Kick-off: foldable GPS camera quadcopter

Hikers and travellers want aerial film without carrying a case of equipment. We will build them a foldable quadcopter with GPS and a 4K camera. Plan for 50,000 a year at a mid-market price.

What it must do:
- Take off at under 249 g with its battery, so that it stays below the 250 g rule.
- Fold, with its blades on, into a bag pocket of 160 x 120 x 55 mm.
- Hover for 25 minutes on one charge in still air.
- Give full thrust of at least twice its weight, for gusts and climbs.
- Film from the horizon to straight down, and keep the horizon level while the aircraft banks 30 degrees. Rotor shake must not show in the picture.
- Hold position and return home by GPS and compass, at full motor current too.
- Record to a microSD card (15 x 11 x 1 mm) and charge through a standard USB-C socket.
- Let the user change the battery by hand, without tools.

What it must survive:
- Landings at 0.7 m/s on flat ground, with the camera clear of the ground.
- A 50 g knock on the nose, with the battery staying put.
- A hand pushing 10 N sideways at the end of an arm, open or folded.
- Dry outdoor use from 0 to 40 °C.

Our trade is moulded consumer electronics. Our presses take moulds with two slides at most, and final assembly is by hand with small screwdrivers.

The designer's answer:

**1. Rotors and battery are sized together**

- At 246 g the aircraft weighs 2.4 N, so each rotor carries 0.6 N in hover and must reach 1.2 N.
- I take 122 mm rotors. I estimate 8.5 W each in hover, so 4 x 8.5 W plus 4 W for electronics is 38 W.
- Two 2,200 mAh cells in series hold 7.6 V x 2.2 Ah = 16.7 Wh, or 26 minutes.
- At equal thrust, power rises as diameter falls. Rotors of 90 mm would need 34 x 122/90 = 46 W, and the flight would end after 20 minutes.
- Front and rear axes are 128 mm apart, which leaves 6 mm between the discs. Rotors over 128 mm would overlap in plan, and the rear ones would work in the front ones' wash.
- A single cell of double capacity would carry 10 A in hover where two in series carry 5 A, with four times the loss in the same leads.

**2. The arms fold on two storeys**

- The front arms fold back and the rear arms fold forward, so they want the same space beside the body. I set the front arms 20 mm above the rear ones.
- Side by side on one level, the bars of the outer pair would have to pass outside the inner pair's pods, about 14 mm further out a side. The folded width would grow from 102 to 130 mm, against a limit of 120.
- The folded rear rotors pass 1.35 mm under the chin, so blade roots are only 1.6 mm thick and screw heads 0.7 mm high.
- A one-piece propeller laid lengthwise would reach 61 mm behind the folded front motor and make the package 178 mm long. So each rotor has two separate blades on shoulder screws, which spinning throws out.
- At 14,000 rpm a 0.8 g blade with its mass 30 mm out pulls 0.0008 x 0.030 x 1,466² = 52 N. The 3 mm shoulder takes that from the blade, 0.85 mm above its seat. The M2 thread below, 1.5 mm at its core, sees 52 x 0.85 = 44 N·mm, or about 130 MPa.

**3. The hinge holds by cams and stops on the shell**

- Motor reaction, up to 15 mN·m, tries to turn an arm about its hinge. A spring presses two three-lobed steel cams together: 2.25 mm x 9.8 N/mm = 22 N.
- The lobes rise 0.7 mm over 21 degrees (0.367 rad), so they hold 22 x 0.7/0.367 = 42 mN·m before friction.
- A 10 N hand at 74 mm brings 740 mN·m. Cams can't hold that, so the arm meets moulded stops at both ends. The lobes are 120 degrees apart and the travel is 110 (front) and 109 (rear), so the cams still push the arm onto its stop.
- A 2.5 mm steel pin is moulded into the arm and turns in 2.56 mm holes in the shells. Its play is about 0.3 degrees either way, or 0.4 mm at the motor, which thrust takes up in flight.
- An 8 N landing load 83 mm out puts 0.66 N·m on the pin, or 62 N at each end. At the hub's top, 5.1 mm from the upper bearing, that is about 200 MPa; cold-drawn low-carbon steel yields at about 300.

**4. Motors drive the blades directly**

- By speed squared, hover at 9,400 rpm needs 14 x (9.4/14)² = 6.3 mN·m; the bought 1503 motor is rated at 8. Full thrust needs 14 against a peak of 15.
- Each motor has its own two ball bearings and three M1.6 screws.

**5. The camera turns on three axes**

- Levelling a 30-degree bank by cropping would keep only 57% of the picture's width. So motors turn the camera: tilt from 20 degrees up to 95 down, roll ±35, yaw ±20.
- If the whole 21 g gimbal is 0.5 mm off balance, it asks 0.1 mN·m. The direct-drive motors are rated at 2 to 2.5.
- Yaw arm, yoke and cheeks are die-cast aluminium, thin and stiff.
- Rotors shake at 9,400/60 = 157 Hz. Four silicone dampers tune the gimbal to an estimated 65 Hz, which passes about a fifth of that.

**6. The battery slides in from the tail**

- The pack is 84.6 x 30.8 x 21.75 mm without its latch and outer ribs. Its cells have 1.15 mm to swell.
- A rib on the lid lets it in one way up only. Tapered guides centre its nose before the blades enter the socket.
- A 50 g knock on 92 g is 45 N. Two ribs at the nose take it, so the plug doesn't.

**7. Heat goes down, satellites look up**

- Speed controller and main board hang under the battery deck. An aluminium heat sink on the video processor stands over slots in the belly; gills high in the flanks let warm air out.
- The 18 mm satellite patch lies under the crown. One lead at 18 A would make 72 µT at 50 mm, more than the earth's field. So the compass sits 50 mm from the battery plug, where the blades of both poles stand within 10 mm and largely cancel.

**8. Shells split by height**

- A hull carries the deck, the gimbal bay and the hinges; a top cover and a belly panel close it. Left and right halves would cut the deck, bay and battery tunnel in two.

**Making, at 50,000 a year**

- Shells, battery case and lid, legs, camera halves, yoke covers: PC-ABS, injection moulded, mostly with walls of 1.0 to 1.25 mm and 0.5 to 0.6 degrees of draft. The hull needs two slides.
- Arms, wire covers, blades: PA6-GF30, moulded, for stiffness.
- Fascia and light lenses: moulded PC.
- Hinge cams: sintered and hardened steel. Pins and blade screws: cold headed. Springs: coiled wire.
- Damper plate: stamped aluminium. Heat sink: sawn extrusion. Tilt pivot: turned brass. Dampers: moulded silicone.
- Bought: motors, cells, camera module, radio and flow modules, antennas, sockets, clips, small screws.

**Cables**

- Three 26 AWG leads run through each hollow arm and round a groove in its root, with 27 mm of slack in the hull.
- Each front arm also carries a thin coaxial lead to an antenna in its leg.
- The camera loom's 2.8 mm plug passes 3 mm bores through the gimbal.

**Assembly and service**

1. Build the arms with legs, leads, covers, motors, springs and cams.
2. Draw the dampers into the hull, cut off their tails and hang the gimbal.
3. Drop in lights, fascia and front arms. Fit the satellite and compass boards in the top cover, and close it with four screws from below.
4. Set the rear arms, fix the boards, solder and plug the leads, then fit the heat sink.
5. Hook on the belly panel and drive two screws.
6. Fit the blades and slide in the battery.

Taking off the belly panel opens the speed controller and main board. An arm and its hinge are replaced as one unit.

**Check against the brief**

- Under 249 g: to be tested. The estimate is 246 g, with only 3 g spare, so weigh the first articles.
- Folded size: met, about 141 x 102 x 46 mm with blades, against 160 x 120 x 55.
- 25 minutes: to be tested. The sum gives 26 minutes to empty, with almost no landing reserve. The flight controller lands the aircraft by itself before empty cells drop it; the charge this takes has to be tested, and more than a minute's worth eats into the 25.
- Twice its weight: to be tested; 4 x 1.35 N = 5.4 N gives 2.2.
- Camera range and level horizon: met at both ends. Tilt reaches 20 degrees up and 95 down for 0 to 90, and roll 35 for 30. Gimbal torque ratings need the supplier's confirmation.
- Rotor shake, and GPS hold and return at full current: to be tested. The compass lies 5 mm above the upper cell, and must move if that cell's field turns it.
- Card and USB-C: met. The holder takes 11.1 x 1.05 mm, and the pack has a USB-C socket.
- Battery change by hand: no tools, but the latch may crack. Each insertion strains its root by 1.5 x 1.1 x 0.9/9² = 1.8%, and PC-ABS takes about 1.5% repeatedly. The tongue must be longer or thinner.
- Camera clear of flat ground: to be tested. At rest it clears by 6.6 mm when level but only 1.8 mm at full roll, and arms that bend on landing can use that up. So the gimbal holds the camera's roll level until the rotors stop. At full yaw and roll the yoke also passes 1.0 mm from the bay's edge.
- Landing: to be tested. The 1 mm floor round each arm's hub carries the whole bending moment. Its stress in moist nylon must be worked out first, and the floor thickened if it's too high. Skids 2.3 mm above the ground catch harder landings, but only toward the tail.
- 50 g knock and 10 N hand: to be tested.
- 0 to 40 °C: to be tested, and the largest risk. Rotor motors, speed controller and battery board may overheat at sustained full current, and the video processor has little margin. At 0 °C the cells give less charge and voltage, so flight time and thrust need a cold test. The flight controller eases thrust back toward hover by temperature and time; the limits have to be tested, and may slow long climbs and the flight home against a strong wind. The release waits for these limits and for the charge that the automatic landing takes.
- Two slides at most: met. The hull needs two, for its gills, and no other mould more.
- Hand assembly with small screwdrivers: open. Leads are soldered, and wire covers and battery lid welded; I have yet to ask whether your line takes these steps.
- Mid-market price: not costed.

design.py (build123d, millimetres) builds the pieces and their assembly, and ends with product, the parts list, where each made piece names the folder of its shop programs. Its other words: bodies: what moves as one, the first standing still; joins: how the copies of a body hold; joints: a tree, each at 0 in the pose drawn; stops: copies that meet at the end of a range; followers: pushed along until they touch; springs: their two ends; cables: drawn only; order: each copy with the way it comes from, and how far; show: about six seconds of the product at work; limbs: a latch, tab or flap that bends as part of its piece; yearly: how many are made in a year; spec: the ratings, loads, sizes and flows of such a product; drives: what moves each axis; tools: tool points with their payload; balances: it walks, flies, swims or balances. Part 1 of 3:

FILE: design.py
"""Folding GPS camera quadcopter of the 249 g class. x to its left, y to its tail, z up."""
from functools import cache
from math import acos, atan2, cos, degrees, radians, sin, tan

from build123d import *


# ---- Shells
WALL, TRUNK_WALL = 1.05, 1.25
DRAFT, SHUT_OFF = 0.6, 3  # degrees: walls, and edges along which a mould's halves shut on each other
CORNER_R, RIB_R = 0.6, 0.3  # inside corners between walls, and the roots of ribs and bosses
BELLY_Z, SEAM_Z, CHIN_Z, CHEEK_Z, RIM_Z = 5.2, 9, 27.3, 34, 38
KEEL_X, FLANK_X, MOUTH_Y, TAIL_Y = 17, 20.7, -40.3, 58
STEP_Y = (7, 13)  # the keel widens to the flank; the folded rear motors lie ahead of this
DECK_Z, DECK_T = 16.8, 1.2  # battery deck
BULKHEAD_Y, BULKHEAD_R = -29, 2  # front face of the wall behind the gimbal, and its corners
BAY_X, BAY_Y, BAY_R = 15.55, -68.3, 9
# Control sections of chin and crown, which the skin starts and ends on and is drawn toward between: z, nose y, fascia corner,
# end of the light's facet, cheek, shoulder, waist, tail y, and how far the inside lies above and within the outside, in walls.
CHIN = [(27.3, -66, (14.3, -65.4), (20.6, -60.3), (24.8, -44), (24.3, -27), (19.5, -16), -10, 1.1, 0.3),
        (28.6, -72.8, (14.8, -72), (24, -64.4), (27.6, -44), (26.8, -27), (20.3, -16), -10, 1.05, 0.8),
        (31, -75, (15.1, -72.9), (24.9, -64.7), (28.6, -44), (27.6, -27), (20.6, -16), -10, 0.3, 1.05),
        (34, -75.2, (15.2, -73), (25, -64.8), (28.8, -44), (27.8, -27), (20.7, -16), -10, 0.2, 1)]
CROWN = [(34, -75.2, (15.2, -73), (25, -64.8), (28.8, -44), (27.8, -27), (21.5, -16), 58.7, -0.2, 1),
         (37.5, -74.9, (15.2, -72.8), (24.8, -64.7), (28.6, -44), (27.6, -27), (21.4, -16), 58.6, -0.2, 1.05),
         (40.6, -73.8, (15, -72.2), (23.6, -64.3), (27, -44), (26, -27), (21.2, -16), 58.4, -0.7, 0.95),
         (43, -70.5, (13.8, -69), (19, -62), (22, -44), (21, -27), (17.2, -15), 55, -1.05, 0.5),
         (44.9, -61, (10.3, -60), (14.2, -55.3), (16, -43), (15.2, -27), (12.5, -13), 47, -1.05, 0.3),
         (45.5, -52, (6.5, -51.4), (8.8, -48.5), (9.8, -41), (9.4, -27), (8, -11), 36, -1, 0.2)]  # crown and tail
KEEL = [(5.2, 4.6, 45.6, 1, 0.1), (5.6, 1.4, 43, 1.05, 0.6), (7.4, 0.1, 57.6, 0.6, 1.05), (9, 0, 58, 0.2, 1)]  # z, inset, tail y, inside
SHOULDER = [(16, 28.8, 13, 35.5, 43, 57.2), (19.4, 28.6, 13.5, 35, 42, 57.1), (21.4, 23.2, 15, 28, 46, 56.6), (24, 20.3, 18, 23, 51, 55.5)]  # z, x, four y
EAR = [(5.5, 24.3, 25, 32, 41, 44), (5.8, 27, 21, 30.5, 43, 46.5), (7.2, 28.4, 18, 29.3, 44.6, 48), (9, 28.6, 16.5, 28.5, 45, 48.5)]
SKID_X, SKID_Y = 18.2, (29, 43)
SKID = [(2.3, 1.1, 1.1, 0, 0), (4.4, 1.3, 1.4, 0.5, 5), (8.4, 1.7, 1.9, 5, 9)]  # z, and how far it reaches inward, outward, ahead and behind
GROOVE_Y, GROOVE_PITCH, GROOVE_LENGTH = -10.2, 9, 21.4
SLOT_COUNT, SLOT_PITCH, SLOT_W, SLOT_Y = 9, 2.75, 1.3, (5.6, 31, 40)
BLISTER_Y, BLISTER_Z, BLISTER = 36.5, 3.9, (16, 7)
GILL_Y, GILL_Z, GILL_PITCH, GILL_COUNT = 37.5, 35.3, 2.8, 5
FASCIA_X, FASCIA_Z, FASCIA_BACK = 14.3, (31.8, 40.3), -69.6
EYE, EYE_TURN, EYE_R, BEZEL_FACE = (19.9, -69), 40, 4.45, 0.1
SLIT_W, FLANGE_Z = 6.2, (-3.2, -2)
LIGHT_PEG, LIGHT_Z, GATE_FLAT = 4.2, -4.4, 4.7
COVER_SCREWS = [(22.3, -41.2, CHEEK_Z), (18.05, 51, 36)]  # x, y, top of the hull's boss
BELLY_SCREW, SCREW_SEAT = (16.9, 46.2), 1.2  # behind the skids; plastic under a shell screw's head
HOOK_X, HOOK_Y, HOOK_T, HOOK_BARB = (11, 14.4), -26, 1.15, 0.95  # the belly panel's front hangs on the deck by two hooks
TAB_Y = (-35, -8)  # tabs that locate the belly panel
SCREW_D, PILOT_D, CLEAR_D, HEAD_ROOM_D, WELL_D = 1.4, 1.15, 1.6, 3.1, 2.85  # thread-forming shell screws

# ---- Arms and hinges
ARM_W, ARM_H, ARM_WALL, ARM_EDGE, ROOT_R, POD_R = 6.8, 6.2, 1, 0.5, 5, 9
FRONT_PIVOT, FRONT_SWEEP, FRONT_FOLD, FRONT_LENGTH, FRONT_BAR, FRONT_POD = (23, -32, 29.3), -20, 110, 74, -1.6, -7.2
REAR_PIVOT, REAR_SWEEP, REAR_FOLD, REAR_LENGTH = (24, 37, 9.4), 21, 109, 75.5
HINGE_GAP, PIN_D, PIN_HOLE, PIN_Z, PIN_LEAD = 0.4, 2.5, 2.56, (-2, 10.2), 0.3  # the pin is moulded into the arm and turns in the shells; the thrust takes up its 0.3 degrees of play
COLLAR_D, COLLAR_T, HUB_D, HUB_TOP, POCKET_D, KNURL_Z = 5.4, 0.5, 4.1, 4.4, 6.2, (1, 4)
CLIP_GROOVE, CLIP_D, CLIP_T = 2, 5, 0.4  # E-clip JIS B 2805 E-2
GROOVE_Z, GROOVE_R = (1.6, 4.2), 3.95  # way for the leads round the root
CAM_D, CAM_T, CAM_LIFT, CAM_RAMP, CAM_LOBES, LUG_W, LUG_R = 5.8, 1, 0.7, 21, 3, 1.5, 3.8
SPRING_Z, SPRING_FITTED, SPRING_FREE, SPRING_D, SPRING_WIRE = 1, 4.4, 6.65, 5.7, 0.7  # 22 N, which holds the arm with 0.065 N m; ends ground, solid at 2.8
CAM_OPEN, KEY_PLAY = 6, 1  # degrees: the keys lie short of full mesh, so that the cams take up their play and press the arm on its stop
KEY_LEAD = 0.45  # the flared mouth of its pocket winds the fixed cam these few degrees as the shell closes
CAM_Z = SPRING_Z + SPRING_FITTED + CAM_T
FIXED_CAM_Z = CAM_Z + CAM_LIFT * (1 + (CAM_OPEN - 2 * KEY_PLAY) / CAM_RAMP)
CLIP_Z = FIXED_CAM_Z + CAM_T
LID_T, LID_START, LID_W, LID_RIB, CHANNEL_W = 0.9, 5.6, 5, 0.6, 4.3  # wire covers
LEG_TOP, LEG_SCREW = 3.2, 6.3
STRUT_FOOT, STRUT_HEAD, STRUT_W, STRUT_T, WEB_W = (5.2, -6.4), -0.6, 2.2, 1.5, 1
LEG = [(-FRONT_PIVOT[2], 6.4, 11.6, 4.6, 1.1), (LEG_TOP, 4.7, 12.3, 8.8, 1.6)]  # z, from and to along the arm, width, corner

# ---- Rotors: 1503 outrunners, mount 3 x M1.6 on a 12 circle, blade seats 2 x M2 at 10
MOTOR_SEAT, MOTOR_HEAD, MOTOR_CIRCLE, MOTOR_H, BELL_Z, BELL_D = 4.2, 1.8, 6, 9.5, 2.4, 18
MOTOR_WELL_D, MOTOR_BOSS_D = 3.8, 5.4  # counterbore for an ISO 7045 M1.6 head, and its boss
SEAT_Z, SEAT_D, BLADE_THREAD, THREAD_RELIEF = 9.9, 6, 2.5, 0.4
BLADE_PIVOT, BLADE_TURN, BLADE_SPLAY, BLADE_ROOT_H, BLADE_SHOULDER, SHOULDER_D, BLADE_HEAD = 5, 26, 13, 1.6, 1.75, 3, 0.7
BLADE = [(1.8, 4.2, 0, 0.9, 3, 1.2), (5.5, 5.6, -0.2, 1.1, 7, 1.3), (10, 8.6, -0.5, 1.35, 9, 1.25), (17, 13.3, -0.9, 0.7, 13, 1.15), (28, 13, -0.7, 0.1, 16, 1.05),
         (40, 10.8, -0.5, 0.4, 13, 0.95), (49, 8.2, -0.7, 0.7, 11.5, 0.9), (54, 5.4, -1.3, 0.8, 10.5, 0.85), (56, 2.6, -2, 0.8, 10, 0.85)]  # x, chord, y, z, pitch angle, thickness

# ---- Gimbal
TILT_Y, GIMBAL_Z, YAW_Y, CAMERA_DIP = -57.3, 15.1, -45, 8
CAMERA_R, CAMERA_X, CAMERA_FACE, LENS_X, WINDOW, GLASS_D = 6.6, 10, -6.9, 3.1, (14.3, 8.3), 5.8
LENS_RING, LENS_D = 7.6, 4.9
CHEEK_X, CHEEK_BACK, CHEEK_SCREW = (10.3, 13.4, 14.4), 11, (9, 4)
CHEEK_WEB, CHEEK_LEAD = 1.1, 7.5
CAMERA_SCREW, CAMERA_SCREW_Y = (-2.35, 3.3), 3.1
GIMBAL_MOTOR_L, GIMBAL_HOLES, ROLL_D, TILT_D = 5.7, 3.3, 12, 10
YAW_ARM_W, YAW_ARM_T, YAW_ARM_NOSE = 10, 2, 4
PLATE_Z, PLATE_T, LEDGE_Z = 35, 1, 31
DAMPER_X, DAMPER_Y, DAMPER_NECK, DAMPER_WAIST, DAMPER_SLOT = 12, (-57, -33.5), 2.6, 1.4, 1.9
DAMPER_HEAD, DAMPER_TAIL_D = 2.1, 1.3  # depth of the lower head's tip, and the tail that is cut off there
LEAD_BORE, BUSH_BORE, BUSH_SLIT = 3, 2.2, 0.5  # every bore on the gimbal passes the camera loom's plug, 2.8 across its end; the slit bushes go on afterwards
TILT_BEARING_D = (4, 7)  # MR74
STOP_FIN, STOP_TOE = (7, 8.6, 4.5, 7.3), (2.4, 5.9, -5.7, -4.2)  # hard stops of the tilt, just past each end of its range

# ---- Boards and battery
BOARD_Z, BOARD_T, BOARD_X = 14.6, 1, 14.5
ESC_Y, MAIN_Y, GPS_Y = (-26, 4), (5.5, 56.5), (-53, -23.5)
ESC_SCREWS = [(s * 12, y) for y in (-18.5, 1.5) for s in (1, -1)]
BRIDGE_X, BRIDGE_Y = 4.5, (-14.4, -3.2)  # where the motor leads are soldered
SINK_SCREWS = [(s * 12, y) for y in (9, 27.6) for s in (1, -1)]
TAIL_SCREW = (-12, 45)
SINK_Y, SOC_Y, RADIO_Y, RADIO = (6, 30), 22.5, 36.4, (13, 12, 1.7)
GPS_Z, GPS_T, GPS_X, PATCH_Y = 38.6, 0.8, 15.5, -39.5
GPS_SCREWS = [(s * 12.3, y) for y in (-49.8, -26.7) for s in (1, -1)]
GROMMET_LIP, SLEEVE_D, SLEEVE_FLANGE = 0.5, 1.9, 0.3
FLOW_SCREW, FLOW_Z, FLOW_EYE = (8.6, 42.5), 9.8, 3.2
COMPASS_Y, COMPASS_Z, COMPASS_T, COMPASS_PEG = 28, 42.5, 0.8, 4.4  # under the crown, 50 from the battery plug and 30 from the nearest steel
USB_X, USB_Y, CARD_X, CARD_L, CARD_IN = -9, 57.6, 8, 15, 13  # a microSD card ends flush with the tail
# The main board's sockets all face the belly
LINK_PLUG, SATELLITE_PLUG, CAMERA_PLUG, ANTENNA_PLUG = (3.8, 8.7), (-5.3, 8.6), (0, 13.2), (9.3, 33)
GIMBAL_PLUG, LIGHT_PLUG, FLOW_PLUG = (12.8, 36.4), (-10.4, 39.2), (-0.7, 49.5)
RIBBON_PLUG, COMPASS_PLUG = (0.4, -27), (-6.8, -28.6)  # on the satellite board
PACK_X, PACK_Y, PACK_Z, PACK_SPLIT, PACK_WALL, PACK_TAIL_R = 15.4, (-21, 63.6), (18.05, 39.8), 29, 1, 4
CELL, CELL_Y, TERRACE, TAPE, TAPE_Y = (28.4, 65, 9), 16.5, 3, (24, 50, 0.6), 15
INSULATOR = (23, 0.3, 7.6)  # on the cells' front, between their terraces: it keeps the socket's pins off the pouches
PACK_LEAD = (13.4, 37.9)  # the charger's leads are taped along the upper cell's rounded edge, which leaves its face free to swell
PACK_BOARD_Y, SOCKET_W, SOCKET_Z, TAB_X, TAB_Z = -16.6, 14, 26.3, 9.5, 4.8
PLUG_Y, PLUG_NOSE, PLUG_TOP, PLUG_PLAY = (-25.4, -22.4, -21.2), 5.8, 28.9, 0.04  # front, back of the flanges, face
PACK_GUIDE, PACK_KEY, GRIP_Y, GRIP_H = (0.12, -14, -7), (6.4, 7.6, 1.2), (58.8, 61.1), 0.7  # play at the nose and its lead-in; the rib that keys the pack
LID_TONGUES, TONGUE_H = ((-19.4, -17.8), (55.6, 59.6)), 1.5
CHARGER_Y, CHARGER_SCREW, CHARGE_X, KEY_X, GAUGE_X, GAUGE_PITCH = (50.6, 62.45), (11.6, 52.9), -6.8, 0.5, 7.3, 1.8
LATCH_W, LATCH_ROOT, LATCH_CATCH, LATCH_END, LATCH_BARB, LATCH_PLAY, LATCH_LIFT = 13, 50.2, 59.2, 66.4, 0.95, 0.2, 8.2  # 5 N free it; the lift in degrees
LATCH_T, LATCH_ROOF, LIP_Y, LIP_Z = 1.1, 21.4, (55, 61), 15.8

SUB = Mode.SUBTRACT
LOW = (Align.CENTER, Align.CENTER, Align.MIN)
HIGH = (Align.CENTER, Align.CENTER, Align.MAX)


# ---- Shaping helpers
def bends(corners, z, inset):
    """Start, corner, end and turn of each rounded corner of a counter-clockwise outline (x, y, radius), drawn in by inset."""
    points, count, out = [Vector(x, y, z) for x, y, _ in corners], len(corners), []
    ways = [(points[(k + 1) % count] - points[k]).normalized() for k in range(count)]
    inward = [Vector(-w.Y, w.X) for w in ways]
    points = [p + (inward[k - 1] + inward[k]) * (inset / (1 + inward[k - 1].dot(inward[k]))) for k, p in enumerate(points)]
    sides = [(points[(k + 1) % count] - points[k]).length for k in range(count)]
    for k, (_, _, radius) in enumerate(corners):
        a, b, p = ways[k - 1], ways[k], points[k]
        turn = acos(min(a.dot(b), 1)) if radius else 0
        reach = max(radius - inset if a.cross(b).Z > 0 else radius + inset, 0.3) * tan(turn / 2)
        reach = min(reach, sides[k - 1] * (0.47 if corners[k - 1][2] else 0.94), sides[k] * (0.47 if corners[(k + 1) % count][2] else 0.94))
        out.append((p - a * reach, p, p + b * reach, turn))
    return out


def outline(corners, z=0, inset=0):
    ring, edges = bends(corners, z, inset), []
    for (start, corner, end, turn), following in zip(ring, ring[1:] + ring[:1]):
        edges += [Edge.make_tangent_arc(start, corner - start, end)] if turn else []
        edges.append(Edge.make_line(end, following[0]))
    return Wire(edges)


def skin(*spans):
    """A smooth solid that rises through spans of control sections (corners, z, inset); it never overshoots them, so it keeps its draft."""
    faces = [Face(outline(*spans[0][0])), Face(outline(*spans[-1][-1]))]
    for span in spans:
        rings = [bends(*section) for section in span]
        for k in range(len(rings[0])):
            if rings[0][k][3]:
                faces.append(Face.make_bezier_surface([ring[k][:3] for ring in rings], [(1, cos(ring[k][3] / 2), 1) for ring in rings]))
            faces.append(Face.make_bezier_surface([(ring[k - 1][2], ring[k][0]) for ring in rings]))
    return Solid(Shell(faces))


def whole(half):
    """The corners of a symmetric outline from those of its +x half, nose first."""
    return [*half, *((-x, y, r) for x, y, r in reversed(half) if x)]


def prism(corners, z0, z1, draft=DRAFT, inset=0):
    """The outline at z0, carried up or down to z1; it widens on the way by draft, or narrows if that is negative."""
    return Solid.make_loft([outline(corners, z0, inset), outline(corners, z1, inset - abs(z1 - z0) * tan(radians(draft)))], ruled=True)


def box(x0, x1, y0, y1, r=0):
    return [(x0, y0, r), (x1, y0, r), (x1, y1, r), (x0, y1, r)]


def post(x, y, d, z0, z1, draft=DRAFT):
    """A round boss or core of diameter d at z0, widening toward z1 by draft."""
    high, place = abs(z1 - z0), Plane((x, y, z0), z_dir=(0, 0, 1 if z1 > z0 else -1))
    return Solid.make_cone(d / 2, d / 2 + high * tan(radians(draft)), high, place) if draft else Solid.make_cylinder(d / 2, high, place)


def across(points, x0, x1):
    """A side profile of (y, z) points, carried from x0 to x1."""
    return Solid.extrude(Face(Wire.make_polygon([(x0, y, z) for y, z in points])), (x1 - x0, 0, 0))


def lengthwise(corners, y0, y1, draft=0, inset=0):
    """A front profile of (x, z, radius) corners, carried from y0 to y1."""
    return prism(corners, -y0, -y1, draft, inset).rotate(Axis.X, 90)


def eased(room, end, radius=CORNER_R):
    """A room whose floor (0) or roof (-1) meets its walls in a radius."""
    return room.fillet(radius, room.edges().group_by(Axis.Z)[end])


def lying(edges, x, z):
    """The edges that run lengthwise at height z, x to either side."""
    return edges.filter_by(lambda e: all(abs(abs(p.X) - x) < 0.1 and abs(p.Z - z) < 0.01 for p in (e @ 0, e @ 1)) and e.length > 2)


def both(*shapes):
    return [s for shape in shapes for s in (shape, shape.mirror(Plane.YZ))]


def polar(r, angle, about=(0, 0)):
    return about[0] + r * cos(radians(angle)), about[1] + r * sin(radians(angle))


FRONT = Pos(FRONT_PIVOT) * Rot(0, 0, FRONT_SWEEP)
REAR = Pos(REAR_PIVOT) * Rot(0, 0, REAR_SWEEP)
FRONT_MESH, REAR_MESH = FRONT_SWEEP - CAM_OPEN + 120, REAR_SWEEP + CAM_OPEN - 120  # where the fixed cams' keys point


def eye_place(side=1):
    """z looks out of the nose light, y is up."""
    return Pos(side * EYE[0], EYE[1], CHEEK_Z) * Rot(0, 0, side * EYE_TURN) * Rot(90, 0, 0)


# ---- The skin
def level(row, wall):
    z, tip, corner, facet, cheek, shoulder, waist, tail, up, within = row
    half = [(0, tip, 160), (*corner, 3), (*facet, 9), (*cheek, 60), (*shoulder, 14), (*waist, 6 if tail > 0 else 0), (waist[0], tail, 5 if tail > 0 else 0)]
    return whole(half), z + up * wall, within * wall


@cache
def chin(wall=0):
    return skin([level(row, wall) for row in CHIN])


@cache
def crown(wall=0):
    return skin([level(row, wall) for row in CROWN])


def nose(wall=0):
    """Chin and crown in one, for the fascia."""
    widest = (*CHIN[-1][:8], 0, 1)
    return skin([level(row, wall) for row in (*CHIN[:-1], widest)], [level((*row[:7], CHIN[-1][7], *row[8:]), wall) for row in (widest, *CROWN[1:])])


def keel_plan(front=MOUTH_Y, tail=TAIL_Y, corner=0):
    return whole([(KEEL_X, front, corner), (KEEL_X, STEP_Y[0], 4), (FLANK_X, STEP_Y[1], 5), (FLANK_X, tail, 5)])


@cache
def keel(wall=0):
    """The belly's tray; it runs on past the bay's mouth."""
    return skin([(keel_plan(MOUTH_Y - 8, tail - 1.5 * wall), z + up * wall, inset + within * wall) for z, inset, tail, up, within in KEEL])


@cache
def eave(x, wall=0):
    """The height of the sloping underside of the upper flank."""
    return CHIN_Z + 0.2 + wall + 2 * (x - KEEL_X + 1 + wall / 3) / (FLANK_X - KEEL_X + 3)


def trunk(wall=0, floor=SEAM_Z, front=MOUTH_Y, corner=0):
    """Keel and flanks; the upper flank overhangs the recess for the folded rear motors."""
    top, slope = RIM_Z + 2, [(x - wall / 3, eave(x - wall / 3, wall), 0) for x in (KEEL_X - 1, FLANK_X + 2)]
    with BuildPart() as part:
        add(prism(box(-FLANK_X, FLANK_X, BULKHEAD_Y + 3, STEP_Y[1] + 6), SEAM_Z, top, inset=wall))
        add(lengthwise(whole([*slope, (FLANK_X + 2, top + 1, 0)]), -40, 30), mode=Mode.INTERSECT)
        add(prism(keel_plan(front, corner=corner), SEAM_Z, top, inset=wall))
        if floor > SEAM_Z:
            split(bisect_by=Plane.XY.offset(floor), keep=Keep.TOP)
    return part.part


def swelling(rows, wall=0):
    """A shoulder or ear of the rear hinge."""
    rise = [k / (len(rows) - 1) for k in range(len(rows))]
    return skin([([(18, a, 0), (x, b, 9), (x, c, 5), (18, d, 0)], z - wall * (0.2 + r), wall * (1.05 - 0.5 * r)) for (z, x, a, b, c, d), r in zip(rows, rise)])


SLOT_TOP, STOP_WALL_Z = FRONT_PIVOT[2] + ARM_H + HINGE_GAP, CHIN_Z + 1.3


SEAM = [(-120, CHEEK_Z), (-39.9, CHEEK_Z), (-39.7, SLOT_TOP), (-17, SLOT_TOP), (-14, RIM_Z), (120, RIM_Z)]  # through the lights, over the front arms, along the flanks' upper edge


def above_rim():
    return across([*SEAM, (120, 90), (-120, 90)], -80, 80)


def behind_rim():
    """What the crown loses to the hull and the front arms."""
    return across([(SEAM[1][0] - 0.2, 2 * CHEEK_Z - SLOT_TOP), *SEAM[2:], (120, 20), (SEAM[1][0] - 0.2, 20)], -80, 80)


def bay():
    return prism(whole([(BAY_X, BAY_Y, BAY_R), (BAY_X, BULKHEAD_Y, 1)]), LEDGE_Z, SEAM_Z - 4, 0.5)


def under_deck():
    return eased(prism(keel_plan(BULKHEAD_Y, corner=BULKHEAD_R), DECK_Z, SEAM_Z - 1, inset=TRUNK_WALL + 0.05), -1)


def over_deck():
    return eased(trunk(TRUNK_WALL, DECK_Z + DECK_T, BULKHEAD_Y + 0.2, BULKHEAD_R).solid(), 0)


def front_slot():
    """Room for a front arm; its edges are the stops for open and folded."""
    x, y, z = FRONT_PIVOT
    edge = ARM_W / 2 - FRONT_BAR
    near, far = (FRONT * Pos(0, -edge)).position, (FRONT * Pos(20, -edge)).position
    inner = x - ARM_W / 2 - FRONT_BAR
    corners = [(near.X, near.Y, 0), (far.X, far.Y, 0), (far.X, -8, 0), (inner, -8, 0), (inner, y, 0)]
    return prism(corners, z - HINGE_GAP, SLOT_TOP, inset=0.05).fuse(post(x, y, 2 * ROOT_R + 0.6, z - HINGE_GAP, SLOT_TOP))


def ahead_of_flank():
    """The room of a front arm's root, up to the leaning rear end of the wall that stops the folded arm."""
    return prism(box(FLANK_X - 2, 60, FRONT_PIVOT[1] - 4, SEAM[3][0]), STOP_WALL_Z, RIM_Z + 1, SHUT_OFF)


def cove(x, height, way, y0, y1):
    """Rounds the corner between the wall at x and the face at height(x) that runs from it, outward over it (1) or inward under it (-1).
    Its backs lie just within both."""
    x += (height(x) - SEAM_Z) * tan(radians(DRAFT)) - way * 0.02
    z, tip = height(x) + way * 0.02, height(x + way) + way * 0.02
    back = [(x + way, tip + way * 0.2, 0), (x - way * 0.2, z + way * 0.2, 0), (x - way * 0.2, z - way, 0)]
    return lengthwise([(x, z - way, 0), (x, z, CORNER_R + 0.1), (x + way, tip, 0), *back], y0, y1)


def battery_port():
    return prism(box(-PACK_X - 0.2, PACK_X + 0.2, TAIL_Y - 5, TAIL_Y + 20), DECK_Z + DECK_T, RIM_Z + 1)


def latch_window():
    return prism(box(-LATCH_W / 2 - 0.6, LATCH_W / 2 + 0.6, LATCH_CATCH - 3.1, LATCH_CATCH + LATCH_PLAY), PACK_Z[0] - LATCH_BARB - 0.2, DECK_Z + DECK_T + 0.5, 0)


def plug_plan(front, face):
    return whole([(PLUG_NOSE, front, 0), (PLUG_NOSE, PLUG_Y[0], 0), (SOCKET_W / 2, PLUG_Y[0], 0), (SOCKET_W / 2, PLUG_Y[1], 0), (PLUG_NOSE, PLUG_Y[1], 0), (PLUG_NOSE, face, 0)])


def plug_room():
    """The battery plug slides up between two channels, which bear on its flanges at the height of its blades."""
    plan = plug_plan(PLUG_Y[0] - 1.3, PLUG_Y[2] + 0.2)
    return skin(*([(plan, z, -PLUG_PLAY - play) for z, play in span] for span in (((DECK_Z - 0.1, 0.4), (DECK_Z + 0.5, 0.1)), ((DECK_Z + 0.5, 0.1), (PLUG_TOP - 0.5, 0)))))


def plug_well():
    """Between the bulkhead and the channels' front lips; it widens downward."""
    return prism(box(-SOCKET_W / 2, SOCKET_W / 2, BULKHEAD_Y + 1.45, PLUG_Y[0] - 1.2), PLUG_TOP - 0.5, DECK_Z - CORNER_R)


def plug_channels():
    """The block on the bulkhead that holds both channels; its back leans away from the battery's nose."""
    x, front, top = SOCKET_W / 2 + 1.3, BULKHEAD_Y + 0.6, PLUG_TOP - 0.6
    back = [(PACK_Y[0] - (z - DECK_Z - DECK_T) * tan(radians(SHUT_OFF)), z) for z in (DECK_Z, top)]
    return across([(front, DECK_Z), *back, (front, top)], -x, x).intersect(prism(box(-x, x, BULKHEAD_Y, 0), DECK_Z - 0.1, PLUG_TOP, -0.5))[0]


def pack_guide():
    """Centres the battery's nose before its socket meets the blades."""
    play, level_to, lead_to = PACK_GUIDE
    x, wall = PACK_X + play - 0.1, KEEL_X - 0.6
    return prism([(x, PACK_Y[0] - 0.5, 0), (wall, PACK_Y[0] - 0.5, 0), (wall, lead_to, 0), (x + 0.7, lead_to, 0), (x, level_to, 0)], DECK_Z + 0.6, SOCKET_Z + 0.6, -0.5)


def fascia_window(play=0.0):
    return lengthwise([(-FASCIA_X, FASCIA_Z[0], 2.2), (FASCIA_X, FASCIA_Z[0], 2.2), (FASCIA_X, FASCIA_Z[1], 0.8), (-FASCIA_X, FASCIA_Z[1], 0.8)], -80, -68.6, inset=-play)


def fascia_ribs(tip, root):
    return both(prism(box(4.5, 7.5, FASCIA_BACK + 0.1, FASCIA_BACK + 1.28), tip, root))


def bezel():
    return eye_place() * post(0, 0, 2 * EYE_R + 2.1, FLANGE_Z[1], BEZEL_FACE, 0)


def bezel_web(end):
    """Carries the bezel's back to the floor or roof."""
    return Pos(*EYE) * Rot(0, 0, EYE_TURN) * prism(box(-EYE_R - 1.1, EYE_R + 1.1, 0, -FLANGE_Z[1]), CHEEK_Z, end, 0)


def eye_seat():
    return [eye_place() * post(0, 0, 2 * EYE_R + 0.2, FLANGE_Z[1], 3, 0), eye_place() * post(0, 0, 2 * EYE_R + 1.8, FLANGE_Z[0] - 2.6, FLANGE_Z[1], 0).intersect(prism(box(-9, 9, -4.2, 9), -9, 0, 0))[0]]


def light_slit():
    return Pos(*EYE) * Rot(0, 0, EYE_TURN) * prism(box(-SLIT_W / 2, SLIT_W / 2, -FLANGE_Z[1], 0.1 - FLANGE_Z[0]), CHIN_Z - 1, CHEEK_Z - 2, 0.5, -0.05)


def lead_in(x, y, d, z, way, size):
    """The chamfer of a hole whose mouth at z looks up (1) or down (-1)."""
    return post(x, y, d - 0.02, z - way * size, z + way * 0.05, 45)


def cam_seat(pivot, mesh):
    """Keyed pocket of a fixed cam, room for the clip, and the hole for the hinge pin, each with its lead-in."""
    x, y, z = pivot
    floor, mouth, end = z + CLIP_Z + 0.1, z + ARM_H + HINGE_GAP, z + PIN_Z[1] + 0.15
    keys, place = box(-LUG_R, LUG_R, -LUG_W / 2, LUG_W / 2), Pos(x, y) * Rot(0, 0, mesh)
    return [post(x, y, CAM_D + 0.15, floor, floor - 2), lead_in(x, y, CAM_D + 0.15, mouth, -1, 0.3), place * prism(keys, floor, floor - 2, inset=-0.06),
            place * prism(keys, mouth + KEY_LEAD, mouth - 0.05, 45, -0.05), post(x, y, CLIP_D + 0.3, floor - 1, floor + CLIP_T + 0.05, 0),
            post(x, y, PIN_HOLE, floor - 1, end - PIN_LEAD, 0), post(x, y, PIN_HOLE, end - PIN_LEAD, end, -45), lead_in(x, y, PIN_HOLE, floor + CLIP_T + 0.05, -1, 0.15)]


def pin_seat(pivot, depth):
    x, y, z = pivot
    return [post(x, y, PIN_HOLE, z - HINGE_GAP - depth, z, 0), lead_in(x, y, PIN_HOLE, z - HINGE_GAP, 1, 0.15)]


def cover_screw_wells():
    return both(*(post(x, y, WELL_D, z - SCREW_SEAT, mouth - 1, 0.52) for (x, y, z), mouth in zip(COVER_SCREWS, (CHIN_Z, SEAM_Z))))


def gills():
    places = [Pos(FLANK_X - 1.5, GILL_Y + (k - (GILL_COUNT - 1) / 2) * GILL_PITCH, GILL_Z) * Rot(14, 0, 0) * Rot(0, 90, 0) for k in range(GILL_COUNT)]
    return both(*(place * prism(box(-1.6, 1.6, -0.55, 0.55, 0.5), 0, 3, 1) for place in places))


def tail_ports():
    """USB-C socket, and microSD card with room for a fingernail."""
    face = BOARD_Z - BOARD_T
    return [prism(box(x - w / 2, x + w / 2, TAIL_Y - 2.5, TAIL_Y + 2), face + 0.2, SEAM_Z - 1) for x, w in ((USB_X, 9.4), (CARD_X, 12))]


@cache
def make_hull():
    rx, ry, rz = REAR_PIVOT
    fx, fy, fz = FRONT_PIVOT
    slot_z = SHOULDER[0][0]
    with BuildPart() as hull:
        # Outside: trunk, chin and the hollow shoulders over the rear hinges
        add([trunk(), chin(), *both(swelling(SHOULDER).cut(swelling(SHOULDER, WALL)))])
        add([above_rim(), prism(box(-FLANK_X - 2, FLANK_X + 2, MOUTH_Y - 1, fy + 8), CHEEK_Z, RIM_Z, 0)], mode=SUB)
        # Inside: battery tunnel, nose, board room and gimbal bay
        add([over_deck(), *chin(WALL).intersect(prism(box(-40, 40, -90, -15), CHIN_Z, RIM_Z)).solids(), under_deck()], mode=SUB)
        add(prism(box(-BAY_X - TRUNK_WALL, BAY_X + TRUNK_WALL, DAMPER_Y[0] - 3, BULKHEAD_Y + 1.2), LEDGE_Z + 1, CHIN_Z + 0.5))  # bay walls
        add([eased(bay(), -1), battery_port()], mode=SUB)
        ledges = whole([(DAMPER_X - 3, DAMPER_Y[0] - 4, 0), (DAMPER_X - 3, DAMPER_Y[0] + 3, 2), (BAY_X, DAMPER_Y[0] + 5, 0), (BAY_X, DAMPER_Y[1] - 5, 0), (DAMPER_X - 3, DAMPER_Y[1] - 3, 2), (DAMPER_X - 3, BULKHEAD_Y, 0)])
        add(prism(ledges, LEDGE_Z - 1, LEDGE_Z + 1.5, 0), mode=SUB)
        add(both(*(cut for y in DAMPER_Y for cut in (post(DAMPER_X, y, DAMPER_NECK, LEDGE_Z - 0.5, LEDGE_Z + 1.5, 0), lead_in(DAMPER_X, y, DAMPER_NECK, LEDGE_Z + 1, 1, 0.15)))), mode=SUB)
        add([prism(box(x - 2.5, x + 2.5, BULKHEAD_Y - 1, BULKHEAD_Y + 2), DECK_Z - 1.5, SEAM_Z - 1) for x in (-7, 0, 7)], mode=SUB)  # air
        blades = PLUG_NOSE - 0.1
        add(prism(whole([(10.6, BULKHEAD_Y + 1.6, 0.6), (10.6, PLUG_Y[2] - 0.2, 0.6), (blades, PLUG_Y[2] - 0.2, 0), (blades, PACK_Y[0] + 3, 0.6)]), DECK_Z - 0.5, DECK_Z + 1.5, 0), mode=SUB)  # battery plug and leads
        add([plug_channels(), *both(pack_guide())])
        add([plug_room(), plug_well()], mode=SUB)
        add(prism(box(-LATCH_W / 2 - 2, LATCH_W / 2 + 2, *LIP_Y, 1), LIP_Z, DECK_Z + DECK_T - 0.01))  # the lip that the battery's latch catches in
        add([latch_window(), *both(prism(box(10.3, HOOK_X[1] + 0.3, HOOK_Y, HOOK_Y + HOOK_T + HOOK_BARB + 0.5), DECK_Z - 0.5, DECK_Z + 1.5, 0))], mode=SUB)  # windows for latch and hooks
        add(both(prism(box(11.6, KEEL_X - 0.6, PACK_Y[0] - 1.7, PACK_Y[0] + 0.02), DECK_Z + 0.6, SOCKET_Z, -DRAFT)))  # the battery stops on these ribs
        add(both(prism(box(16.6, 19.2, 29.5, 43.5, 0.6), DECK_Z - 0.5, DECK_Z + 1.5, 0)), mode=SUB)  # air rises to the gills
        # Front hinges: shelf, boss, wall that stops the folded arm, slot and pin hole
        wall, pad = (prism(box(FLANK_X - TRUNK_WALL + 0.1, FLANK_X + out, fy + 8, -14.5), STOP_WALL_Z, SLOT_TOP, -DRAFT) for out in (0, 0.6))
        add(both(*prism(box(BAY_X + 1, fx + 6, fy - 5.5, -14.5), fz - HINGE_GAP, CHIN_Z, 0).intersect(chin(WALL / 2)).solids(), post(fx, fy, PIN_HOLE + 2.2, CHIN_Z, fz - HINGE_GAP, 12),
                 wall, pad.intersect(ahead_of_flank())[0]))
        pocket = prism(box(19.6, 24.6, fy - 2.4, fy + 8.5, 1.5), CHIN_Z + 0.4, CHIN_Z - 1, 3).cut(post(fx, fy, PIN_HOLE + 1.8, CHIN_Z - 1.1, CHIN_Z + 1, 12))
        add(both(front_slot(), *pin_seat(FRONT_PIVOT, 3), max(pocket.solids(), key=lambda s: s.volume)), mode=SUB)
        # Radii where nose and flanks overhang the keel, and at the feet of the stop walls and the bay's walls
        tail = CHIN[0][-3]
        add(both(cove(KEEL_X, lambda x: CHIN_Z, 1, MOUTH_Y, tail), cove(KEEL_X, eave, 1, tail, STEP_Y[0] - 1.5),
                 cove(FLANK_X - TRUNK_WALL, lambda x: eave(x, TRUNK_WALL), -1, -14.5, STEP_Y[1] - 1)))
        for x in (FLANK_X - TRUNK_WALL + 0.1, BAY_X + TRUNK_WALL):
            fillet(lying(hull.edges(), x, fz - HINGE_GAP), CORNER_R)
        fillet(lying(hull.edges(), BAY_X + TRUNK_WALL, CHIN_Z + CHIN[0][-2] * WALL), 0.4)
        # Rear hinges: cam boss, stops for open and folded, room for the root
        behind = [(REAR * Pos(u, ARM_W / 2 + 0.02)).position for u in (-2.5, 6.2)]
        ahead = [(Pos(REAR_PIVOT) * Rot(0, 0, REAR_SWEEP - REAR_FOLD) * Pos(u, -ARM_W / 2 - 0.02)).position for u in (20, 17)]
        add(both(post(rx, ry, 10.4, slot_z, slot_z + 8).intersect(swelling(SHOULDER, WALL / 2))[0].split(Plane.YZ.offset(FLANK_X - 0.4))))
        add(both(prism([(behind[0].X, behind[0].Y, 0), (behind[1].X, behind[1].Y, 0), (behind[1].X - 0.3, 44.6, 1), (FLANK_X - 0.4, 44.6, 0)], slot_z, SEAM_Z, -DRAFT),
                 prism(box(FLANK_X - 0.4, 30, 39, 44.6), slot_z, slot_z + 6).intersect(swelling(SHOULDER, WALL / 2))[0],
                 prism([(FLANK_X - 0.4, ahead[0].Y - 2.5, 0), (ahead[0].X, ahead[0].Y, 0), (ahead[1].X, ahead[1].Y, 0), (FLANK_X - 0.4, ahead[1].Y, 0)], slot_z, SEAM_Z, -DRAFT)))
        add(both(post(rx, ry, 2 * ROOT_R + 0.6, slot_z, SEAM_Z - 1), prism(box(18, 22.5, ry - 9, ry), slot_z, SEAM_Z - 1), prism(box(18, FLANK_X, ry, ry + 3.8), slot_z, SEAM_Z - 1), *cam_seat(REAR_PIVOT, REAR_MESH)), mode=SUB)
        # Lights and fascia
        add(both(bezel().split(Plane.XY.offset(CHEEK_Z), keep=Keep.BOTTOM), *bezel_web(CHIN_Z).intersect(chin(WALL / 2)).solids()))
        add([*both(*eye_seat(), light_slit()), fascia_window(0.1)], mode=SUB)
        add(fascia_ribs(FASCIA_Z[0] + 0.2, CHIN_Z + 1.3))
        # Screw bosses
        (x0, y0, z0), (x1, y1, z1) = COVER_SCREWS
        add(both(post(x0, y0, 5.1, z0, CHIN_Z + 0.7)))
        fillet(hull.edges(Select.NEW), RIB_R)
        add(both(post(x1, y1, 4.9, z1, DECK_Z + 0.5, 0.52)))
        bx, by = BELLY_SCREW
        add(both(prism([(bx - 1.6, by - 1.6, 1.4), (FLANK_X - 0.7, by - 1.6, 0), (FLANK_X - 0.7, by + 1.6, 0), (bx - 1.6, by + 1.6, 1.4)], SEAM_Z, DECK_Z + 0.5)))
        add([post(x, y, 3.2, BOARD_Z, DECK_Z + 0.5) for x, y in (*ESC_SCREWS, *SINK_SCREWS, TAIL_SCREW)])
        fillet(hull.edges(Select.NEW), RIB_R)
        add(cover_screw_wells(), mode=SUB)
        add(both(*(post(x, y, CLEAR_D, z - 2, z + 1, 0) for x, y, z in COVER_SCREWS), post(bx, by, PILOT_D, SEAM_Z - 1, SEAM_Z + 4.4, 0)), mode=SUB)
        add([post(x, y, PILOT_D, BOARD_Z - 1, DECK_Z + DECK_T + 0.01, 0) for x, y in (*ESC_SCREWS, *SINK_SCREWS, TAIL_SCREW)], mode=SUB)
        add([*gills(), *tail_ports()], mode=SUB)
    return hull.part


def cover_port():
    """The battery's way in, with the notch for its key rib."""
    x, top, (key0, key1, key_h) = PACK_X + 0.3, PACK_Z[1] + 0.2, PACK_KEY
    notch = [(key1 + 0.3, top, 0), (key1 + 0.25, top + key_h, 0), (key0 - 0.25, top + key_h, 0), (key0 - 0.3, top, 0)]
    return lengthwise([(-x, RIM_Z - 2, 0), (x, RIM_Z - 2, 0), (x, top, 1.9), *notch, (-x, top, 1.9)], TAIL_Y - 7, TAIL_Y + 20)


@cache
def make_top_cover():
    fx, fy, _ = FRONT_PIVOT
    gps_seat = GPS_Z + GPS_T + GROMMET_LIP
    with BuildPart() as cover:
        add(crown())
        add(behind_rim(), mode=SUB)
        add(crown(WALL), mode=SUB)
        # Bosses for hinges, screws and the satellite board, and tabs that locate the seam
        ramp = across([(PACK_Y[0], 39), (PACK_Y[0] + 10, 39), (PACK_Y[0] + 36, 43.5), (PACK_Y[0] + 36, 47), (PACK_Y[0], 47)], 0, PACK_X)
        rib = prism(box(8.4, 9.4, PACK_Y[0] + 2, PACK_Y[0] + 35), PACK_Z[1] + 0.2, 46).intersect(ramp)[0]  # keeps the battery's nose down
        bosses = both(rib, post(fx, fy, 10.2, SLOT_TOP, 46)) + [post(x, y, 3.2, gps_seat, 46) for x, y in GPS_SCREWS]
        add([s for boss in bosses for s in boss.intersect(crown(WALL / 2)).solids()])
        fillet(cover.edges(Select.NEW), RIB_R)
        bosses = both(bezel_web(46), *(post(x, y, 3.2, z, 46, 1) for x, y, z in COVER_SCREWS))
        bosses += both(*(prism(box(FLANK_X - TRUNK_WALL - 0.8, FLANK_X - gap, y - 2.5, y + 2.5), z, 46) for y in (-4, 22) for gap, z in ((TRUNK_WALL - 0.2, RIM_Z - 1.5), (0.2, RIM_Z))))
        bosses += both(prism(box(COVER_SCREWS[0][0] - 1, fx + 6, COVER_SCREWS[0][1], fy), SLOT_TOP, 46).cut(post(fx + 1.2, fy - 6.5, 2.2, SLOT_TOP - 1, SLOT_TOP + 3.6, -1)))  # cored, it ties the hinge to its screw
        bosses += both(post(COMPASS_PEG, COMPASS_Y, 2, COMPASS_Z + COMPASS_T, 46).fuse(post(COMPASS_PEG, COMPASS_Y, 1.15, COMPASS_Z - 0.4, COMPASS_Z + 1, 0)))  # pegs for the compass board
        add([s for boss in bosses for s in boss.intersect(crown(WALL / 2)).solids()])
        add(both(bezel().split(Plane.XY.offset(CHEEK_Z), keep=Keep.TOP)))
        add([*both(*eye_seat(), *cam_seat(FRONT_PIVOT, FRONT_MESH)), fascia_window(0.1), cover_port()], mode=SUB)
        add(fascia_ribs(FASCIA_Z[1] - 1.3, FASCIA_Z[1] + 1))
        add(both(*(post(x, y, PILOT_D, z - 1, z + 4.3, 0) for x, y, z in COVER_SCREWS)), mode=SUB)
        add([post(x, y, PILOT_D, gps_seat - 1, gps_seat + 3.5, 0) for x, y in GPS_SCREWS], mode=SUB)
    return cover.part


def blister(wall=0):
    w, d = BLISTER
    return prism(box(-w / 2, w / 2, BLISTER_Y - d / 2, BLISTER_Y + d / 2, 3), BLISTER_Z + wall, BELLY_Z + 0.5 + wall, 12, wall)


def driver_hole():
    """Lets the driver reach the top cover's rear screws."""
    return post(*COVER_SCREWS[1][:2], 3.3, SEAM_Z + 1, 0)


def belly_screw_well():
    return post(*BELLY_SCREW, WELL_D, SEAM_Z - SCREW_SEAT, 0)


def belly_hook():
    """It snaps over the deck; with the screws out and the tail lowered, the panel slides aft off it."""
    y, z, root = HOOK_Y + 0.05, DECK_Z + DECK_T, BELLY_Z + WALL - 0.15
    side = [(y, root), (y, z + 0.12), (y - HOOK_BARB, z + 0.12), (y - HOOK_BARB, z + 0.9), (y + 0.1, z + 2.7), (y + HOOK_T - 0.05, z + 2.7), (y + HOOK_T + 0.25, root)]
    return across(side, 0, KEEL_X).intersect(prism(box(*HOOK_X, y - 3, y + 3), root - 0.1, z + 3, -DRAFT))[0]

@cache
def make_belly_panel():
    bx, by = BELLY_SCREW
    floor = BELLY_Z + WALL
    grooves = [GROOVE_Y + k * GROOVE_PITCH for k in (-1, 0, 1)]
    with BuildPart() as belly:
        skid = skin([(box(SKID_X - inner, SKID_X + outer, SKID_Y[0] - ahead, SKID_Y[1] + behind, 0.9), z, 0) for z, inner, outer, ahead, behind in SKID])
        add([keel(), blister(), *both(swelling(EAR), skid)])
        add([keel(WALL), blister(WALL)], mode=SUB)
        split(bisect_by=Plane.XZ.offset(-MOUTH_Y), keep=Keep.BOTTOM)
        # Three cross grooves with a row of holes each, and the long slots under the heat sink
        add([prism(box(-GROOVE_LENGTH / 2 - 0.9, GROOVE_LENGTH / 2 + 0.9, y - 2.3, y + 2.3, 1), floor + 0.45, floor - 0.3, 10) for y in grooves])
        add([prism(box(-GROOVE_LENGTH / 2, GROOVE_LENGTH / 2, y - 1.2, y + 1.2, 0.6), BELLY_Z + 0.5, BELLY_Z - 0.5, 10) for y in grooves], mode=SUB)
        with BuildSketch(Plane.XY.offset(BELLY_Z - 0.2)):
            with Locations(*((0, y - 0.3) for y in grooves)), GridLocations(2.3, 0, SLOT_COUNT, 1):
                Circle(0.65)
            for k in range(SLOT_COUNT):
                end = SLOT_Y[2] if k in (0, SLOT_COUNT - 1) else SLOT_Y[1]
                with Locations(((k - (SLOT_COUNT - 1) / 2) * SLOT_PITCH, (SLOT_Y[0] + end) / 2)):
                    SlotOverall(end - SLOT_Y[0], SLOT_W, rotation=90)
        extrude(amount=2.5, mode=SUB)
        # Bosses, hooks, seam tabs, pin holes and sensor windows
        inside, tab = keel(WALL / 2), KEEL_X - TRUNK_WALL - 0.05
        feet = both(*(prism(box(tab - 1, tab + 0.5, y - 2.5, y + 2.5), SEAM_Z, BELLY_Z, 0) for y in TAB_Y), prism(box(bx - 2.5, bx + 2.5, by - 2.8, by + 2.8, 1), SEAM_Z, BELLY_Z))
        add([s for foot in feet for s in foot.intersect(inside).solids()])
        add(both(belly_hook(), *(prism(box(tab - 1, tab, y - 2.5, y + 2.5), SEAM_Z, SEAM_Z + 1.5, -DRAFT) for y in TAB_Y)))
        add(both(*(prism(box(bx - 1.5, bx + 1.5, by + s * 2.25 - 0.55, by + s * 2.25 + 0.55), SEAM_Z, SEAM_Z + 1.2, -DRAFT) for s in (1, -1))))  # a fork round the hull's boss
        add(both(post(*FLOW_SCREW, 3.2, FLOW_Z, BELLY_Z + 0.7)))
        add(both(belly_screw_well(), post(*BELLY_SCREW, CLEAR_D, BELLY_Z, SEAM_Z + 1, 0), post(*FLOW_SCREW, PILOT_D, FLOW_Z - 3.7, FLOW_Z + 2, 0),
                 *pin_seat(REAR_PIVOT, 0.3 - HINGE_GAP - PIN_Z[0]), driver_hole(), post(FLOW_EYE, BLISTER_Y, 3.6, BLISTER_Z - 1, BELLY_Z + 1, 0)), mode=SUB)
    return belly.part


@cache
def make_nose_fascia():
    hollow = whole([(10, FASCIA_Z[0] + 1.2, 0), (10, 25, 0), (20, 25, 0), (20, 45, 0)])
    with BuildPart() as fascia:
        add(nose().intersect(fascia_window()).solids())
        add(nose(WALL + 0.2).intersect(lengthwise(box(-9, 9, FASCIA_Z[0] - 1, FASCIA_Z[1] + 1.2), -80, -68.8)).solids())  # lips behind both shells
        add([*nose(2.4).intersect(lengthwise(hollow, -80, -60, 1)).solids(), prism(box(-20, 20, FASCIA_BACK, -50), 25, 45, 0)], mode=SUB)
    return fascia.part


@cache
def make_light_lens():
    """Dome in its rim, flange, the tongue that shows as the slit below it, and two pegs for the light board."""
    back, front = FLANGE_Z
    with BuildPart() as lens:
        with BuildSketch(Plane.XZ):
            with BuildLine():
                Polyline((0, 0), (EYE_R - 1.3, -0.6), (EYE_R - 1.2, back), (EYE_R + 0.7, back), (EYE_R + 0.7, front), (EYE_R, front), (EYE_R, 0.2), (EYE_R - 0.3, 0.45), (EYE_R - 0.9, 0.45), (EYE_R - 1.1, 0.3))
                TangentArc((0, 1.1), (EYE_R - 1.1, 0.3), tangent=(1, 0))
                Line((0, 1.1), (0, 0))
            make_face()
        revolve(axis=Axis.Z)
        add(prism(box(-9, 9, -9, -4.1), back - 1, front, 0), mode=SUB)
        add(prism(box(-9, 9, GATE_FLAT, 9), back - 1, front, 0), mode=SUB)  # the gate's vestige stands clear of the seat on this flat
        add(prism(box(-SLIT_W / 2, SLIT_W / 2, -6, -3.6, 0.4), back, front, 0))
        add([s for x in (LIGHT_PEG, -LIGHT_PEG) for s in (post(x, 0, 1.8, back, LIGHT_Z, 0), post(x, 0, 1.15, LIGHT_Z, LIGHT_Z - 1.2, 0))])
    return lens.part


# ---- Arms: x along the arm from its hinge, +y the side to which it folds, z = 0 its underside
def arm_sizes(front):
    """Length, and how far bar and motor lie beside the hinge."""
    return (FRONT_LENGTH, FRONT_BAR, FRONT_POD) if front else (REAR_LENGTH, 0, 0)


def motor_screws(front):
    return [polar(MOTOR_CIRCLE, (180 if front else 0) + k * 120) for k in range(3)]


def lead_groove(front):
    """Groove round the root and the window from it into the channel."""
    bar = arm_sizes(front)[1]
    with BuildPart() as groove:
        add(lengthwise(box(-8, 8.5, *GROOVE_Z), bar + ARM_W / 2 - ARM_WALL - 0.6, 12, 1))
        add([post(0, 0, 2 * GROOVE_R, 0, ARM_H, 0), prism(box(-9, 4.6, -9, 1.7), 0, ARM_H, 0)], mode=SUB)
    return groove.part


def arm_rooms(front):
    """Lead channel, motor cup and spring pocket."""
    length, bar, pod = arm_sizes(front)
    half, end = CHANNEL_W / 2, length - (2 if front else 5)
    channel, cup = prism(box(LID_START - 0.3, end, bar - half, bar + half), ARM_WALL, ARM_H + 1), post(length, pod, 2 * (POD_R - ARM_WALL) - 0.1, ARM_WALL, ARM_H + 1)
    return [eased(channel, 0, ARM_WALL / 2), prism(box(LID_START - 0.3, end, bar - LID_W / 2, bar + LID_W / 2), ARM_H - LID_T, ARM_H + 1),
            eased(cup, 0, ARM_WALL / 2), post(0, 0, POCKET_D, SPRING_Z, ARM_H + 1, 0.5),
            prism(box(-LUG_R, LUG_R, -LUG_W / 2, LUG_W / 2), CAM_Z - CAM_T - CAM_LIFT, ARM_H + 1, 0.5, -0.06)]


def antenna_window():
    return prism(box(FRONT_LENGTH + 7, FRONT_LENGTH + POD_R + 0.5, FRONT_POD + 1.5, FRONT_POD + 2.9), LEG_TOP - 0.1, -1, SHUT_OFF)


@cache
def arm(front):
    length, bar, pod = arm_sizes(front)
    with BuildPart() as part:
        with BuildSketch(Plane.XY.offset(ARM_H)) as plan:
            Circle(ROOT_R)
            with Locations((length / 2, bar)):
                Rectangle(length, ARM_W)
            with Locations((length, pod)):
                Circle(POD_R)
            fillet(plan.vertices().filter_by(lambda v: length - 12 < v.X < length - 3 and abs(abs(v.Y - bar) - ARM_W / 2) < 0.01), 7 if front else 12)
            if not front:
                fillet(plan.vertices().filter_by(lambda v: 2 < v.X < ROOT_R and abs(abs(v.Y) - ARM_W / 2) < 0.01), 0.6)
        extrude(amount=-ARM_H, taper=DRAFT)
        fillet(part.edges().group_by(Axis.Z)[0], ARM_EDGE)
        if front:  # roof of the leg
            _, _, outer, width, corner = LEG[1]
            eaves, ridge = (outline(box(length + 5.5, length + end, pod - width / 2 + inset, pod + width / 2 - inset, corner), z) for end, inset, z in ((outer, 0, LEG_TOP), (outer - 0.4, 0.1, LEG_TOP + 0.9)))
            add([Solid.make_loft([eaves, ridge], ruled=True), Solid.make_loft([ridge, outline(box(length + 5.5, length + POD_R - 0.3, pod - width / 2 + 0.6, pod + width / 2 - 0.6, 1), LEG_TOP + 2.3)], ruled=True)])
        else:  # landing stub, a piece of the pod's wall carried down
            stub = [(-REAR_PIVOT[2], 7.85, 8.8, 3.5), (ARM_EDGE + 0.1, 7.75, 8.92, 4.6)]
            add(Solid.make_loft([Wire([Edge.make_three_point_arc(*((length + (r * r - y * y) ** 0.5, y, z) for y in (-w, 0, w))) for r, w in ((inner, half * inner / outer), (outer, half))]
                                      + [Edge.make_line(*((length + (r * r - w * w) ** 0.5, s * w, z) for r, w in ((inner, half * inner / outer), (outer, half)))) for s in (1, -1)]) for z, inner, outer, half in stub], ruled=True))
        add([*arm_rooms(front), lead_groove(front)], mode=SUB)
        add(post(0, 0, HUB_D, HUB_TOP, SPRING_Z - 0.1, 0.5))  # the hub round the pin, inside the spring
        add(turned(pin_profile(groove=False)), mode=SUB)
        for x, y in motor_screws(front):
            add(post(length + x, pod + y, MOTOR_BOSS_D, MOTOR_SEAT, 0.5))
            add([post(length + x, pod + y, MOTOR_WELL_D, MOTOR_HEAD, -0.1), post(length + x, pod + y, 1.8, 1, MOTOR_SEAT + 1, 0)], mode=SUB)
        if front:  # leg screw and antenna lead
            add([post(length + LEG_SCREW, pod, CLEAR_D, -1, 1.5, 0), antenna_window()], mode=SUB)
    return part.part


def make_front_arm_left():
    return arm(True)


def make_front_arm_right():
    return mirror(arm(True), Plane.XZ)


def make_rear_arm_left():
    return mirror(arm(False), Plane.XZ)


def make_rear_arm_right():
    return arm(False)


@cache
def wire_cover(front):
    """Closes the lead channel from above."""
    length, bar, pod = arm_sizes(front)
    with BuildPart() as part:
        add(prism(box(LID_START - 0.2, length - (2.1 if front else 5.1), bar - LID_W / 2 + 0.05, bar + LID_W / 2 - 0.05), ARM_H - LID_T, ARM_H, 0))
        add(prism(box(12, length - 12, bar - 0.4, bar + 0.4), ARM_H - LID_T, ARM_H - LID_T - LID_RIB, 0))  # stiffening rib
        add(post(length, pod, 2 * (POD_R - ARM_WALL) + 0.1, 0, ARM_H + 1, 0), mode=SUB)
        add(prism(box(length - 5.2, length, -20, 20), 0, ARM_H + 1, 0), mode=SUB)
    return part.part


def make_front_wire_cover_left():
    return wire_cover(True)


def make_front_wire_cover_right():
    return mirror(wire_cover(True), Plane.XZ)


def make_rear_wire_cover():
    return wire_cover(False)


def leg_body(wall=0):
    (z0, a0, b0, w0, r0), (z1, a1, b1, w1, r1) = LEG
    part = (4 * wall) / (z1 - z0)
    low = box(a0 + (a1 - a0) * part, b0 + (b1 - b0) * part, -(w0 + (w1 - w0) * part) / 2, (w0 + (w1 - w0) * part) / 2, r0)
    return Solid.make_loft([outline(low, z0 + 4 * wall, wall), outline(box(a1, b1, -w1 / 2, w1 / 2, r1), z1, wall)], ruled=True)


def leg_hollow_for_pod():
    return post(0, 0, 2 * POD_R - 0.05, 0, LEG_TOP + 1)


def gusset(width, start, end):
    """The brace between leg and pod: a strut along its edge, and a thinner web behind."""
    (x0, z0), x1 = STRUT_FOOT, STRUT_HEAD
    return Solid.make_loft([outline(box(x0 + start, x0 + STRUT_T, 0.06 - width / 2, width / 2 - 0.06), z0), outline(box(x1 + start, x1 + end, -width / 2, width / 2), 0)], ruled=True)


@cache
def make_front_leg():
    """Hollow for the antenna; its origin is on the motor's axis."""
    with BuildPart() as leg:
        add(leg_body())
        chamfer(leg.edges().group_by(Axis.Z)[0], 0.4)
        add([gusset(STRUT_W, 0, STRUT_T), gusset(WEB_W, 0.7, 6.1)])
        add(leg_body(WALL), mode=SUB)
        add(prism(box(0, LEG_SCREW + 1.5, -9, 9), 0, -28, 0.5).intersect(leg_body(0.5)).solids())  # thick wall for the screw
        add([leg_hollow_for_pod(), post(LEG_SCREW, 0, PILOT_D, -3.6, 1, 0)], mode=SUB)
    return leg.part


@cache
def make_hinge_cam():
    """Three-lobed face cam with two keys; two of them mesh in each hinge."""
    flat = (360 / CAM_LOBES - 2 * CAM_RAMP) / 4
    with BuildPart() as cam:
        for k in range(CAM_LOBES):
            turns = [(90 + k * 360 / CAM_LOBES + a, h) for a, h in ((-flat - CAM_RAMP, 0), (-flat, CAM_LIFT), (flat, CAM_LIFT), (flat + CAM_RAMP, 0))]
            add(Solid.make_loft([Wire.make_polygon([(*polar(r, a), z) for r, z in ((1, -0.5), (4, -0.5), (4, h), (1, h))]) for a, h in turns], ruled=True))
        Cylinder(CAM_D / 2, 4, mode=Mode.INTERSECT)
        with BuildSketch():
            Circle(CAM_D / 2)
            RectangleRounded(2 * LUG_R, LUG_W, 0.3)
        extrude(amount=-CAM_T)
        Cylinder(PIN_D / 2 + 0.05, 4, mode=SUB)
    return cam.part


def tube(outer, inner, z0, z1):
    with BuildPart() as part:
        with BuildSketch(Plane.XY.offset(z0)):
            Circle(outer / 2)
            Circle(inner / 2, mode=SUB)
        extrude(amount=z1 - z0)
    return part.part


def make_hinge_spring():
    return tube(SPRING_D, SPRING_D - 2 * SPRING_WIRE, 0, SPRING_FITTED)


def turned(profile):
    with BuildPart() as part:
        with BuildSketch(Plane.XZ):
            Polygon(*profile, align=None)
        revolve(axis=Axis.Z)
    return part.part


def pin_profile(groove=True):
    (low, high), r, top = PIN_Z, PIN_D / 2, CLIP_Z + CLIP_T
    neck = [(r, CLIP_Z - 0.1), (CLIP_GROOVE / 2, CLIP_Z - 0.1), (CLIP_GROOVE / 2, top), (r, top)] if groove else []
    collar = [(r, -HINGE_GAP), (COLLAR_D / 2, -HINGE_GAP), (COLLAR_D / 2, COLLAR_T - HINGE_GAP), (r, COLLAR_T - HINGE_GAP)]
    return [(0, low), (r - PIN_LEAD * 0.6, low), (r, low + PIN_LEAD), *collar, *neck, (r, high - PIN_LEAD), (r - PIN_LEAD * 0.6, high), (0, high)]


def make_hinge_pin():
    """Knurled, and moulded into the arm's hub. Collar and clip take the spring's force, so that arm and hinge are one unit, whose ends turn in the shells."""
    return turned(pin_profile())


def make_hinge_clip():
    with BuildPart() as clip:
        with BuildSketch():
            Circle(CLIP_D / 2)
            Circle(CLIP_GROOVE / 2, mode=SUB)
            Polygon((0, -0.85), (0.9, -0.85), (CLIP_D / 2, -1.2), (CLIP_D / 2, 1.2), (0.9, 0.85), (0, 0.85), align=None, mode=SUB)
        extrude(amount=CLIP_T)
    return clip.part


# ---- Rotors
def blade_point(row, along, up):
    """A point of a blade section: along the chord from the leading edge (0) to the trailing one (1), up from its camber line."""
    x, chord, y, z, angle, _ = row
    u, v = chord * (0.5 - along), up + 0.12 * chord * along * (1 - along) - 0.02 * chord
    return Vector(x, y + u * cos(radians(angle)) - v * sin(radians(angle)), z + u * sin(radians(angle)) + v * cos(radians(angle)))


AEROFOIL = [(0, 0), (0.12, 0.65), (0.35, 1), (0.7, 0.6), (1, 0)]  # along the chord, share of the thickness over the edges'
BLADE_EDGE, BLADE_NOSE, BLADE_TAIL = 0.82, 0.35, 0.45  # the thinnest wall that fills, and how far nose and tail are rounded beyond it
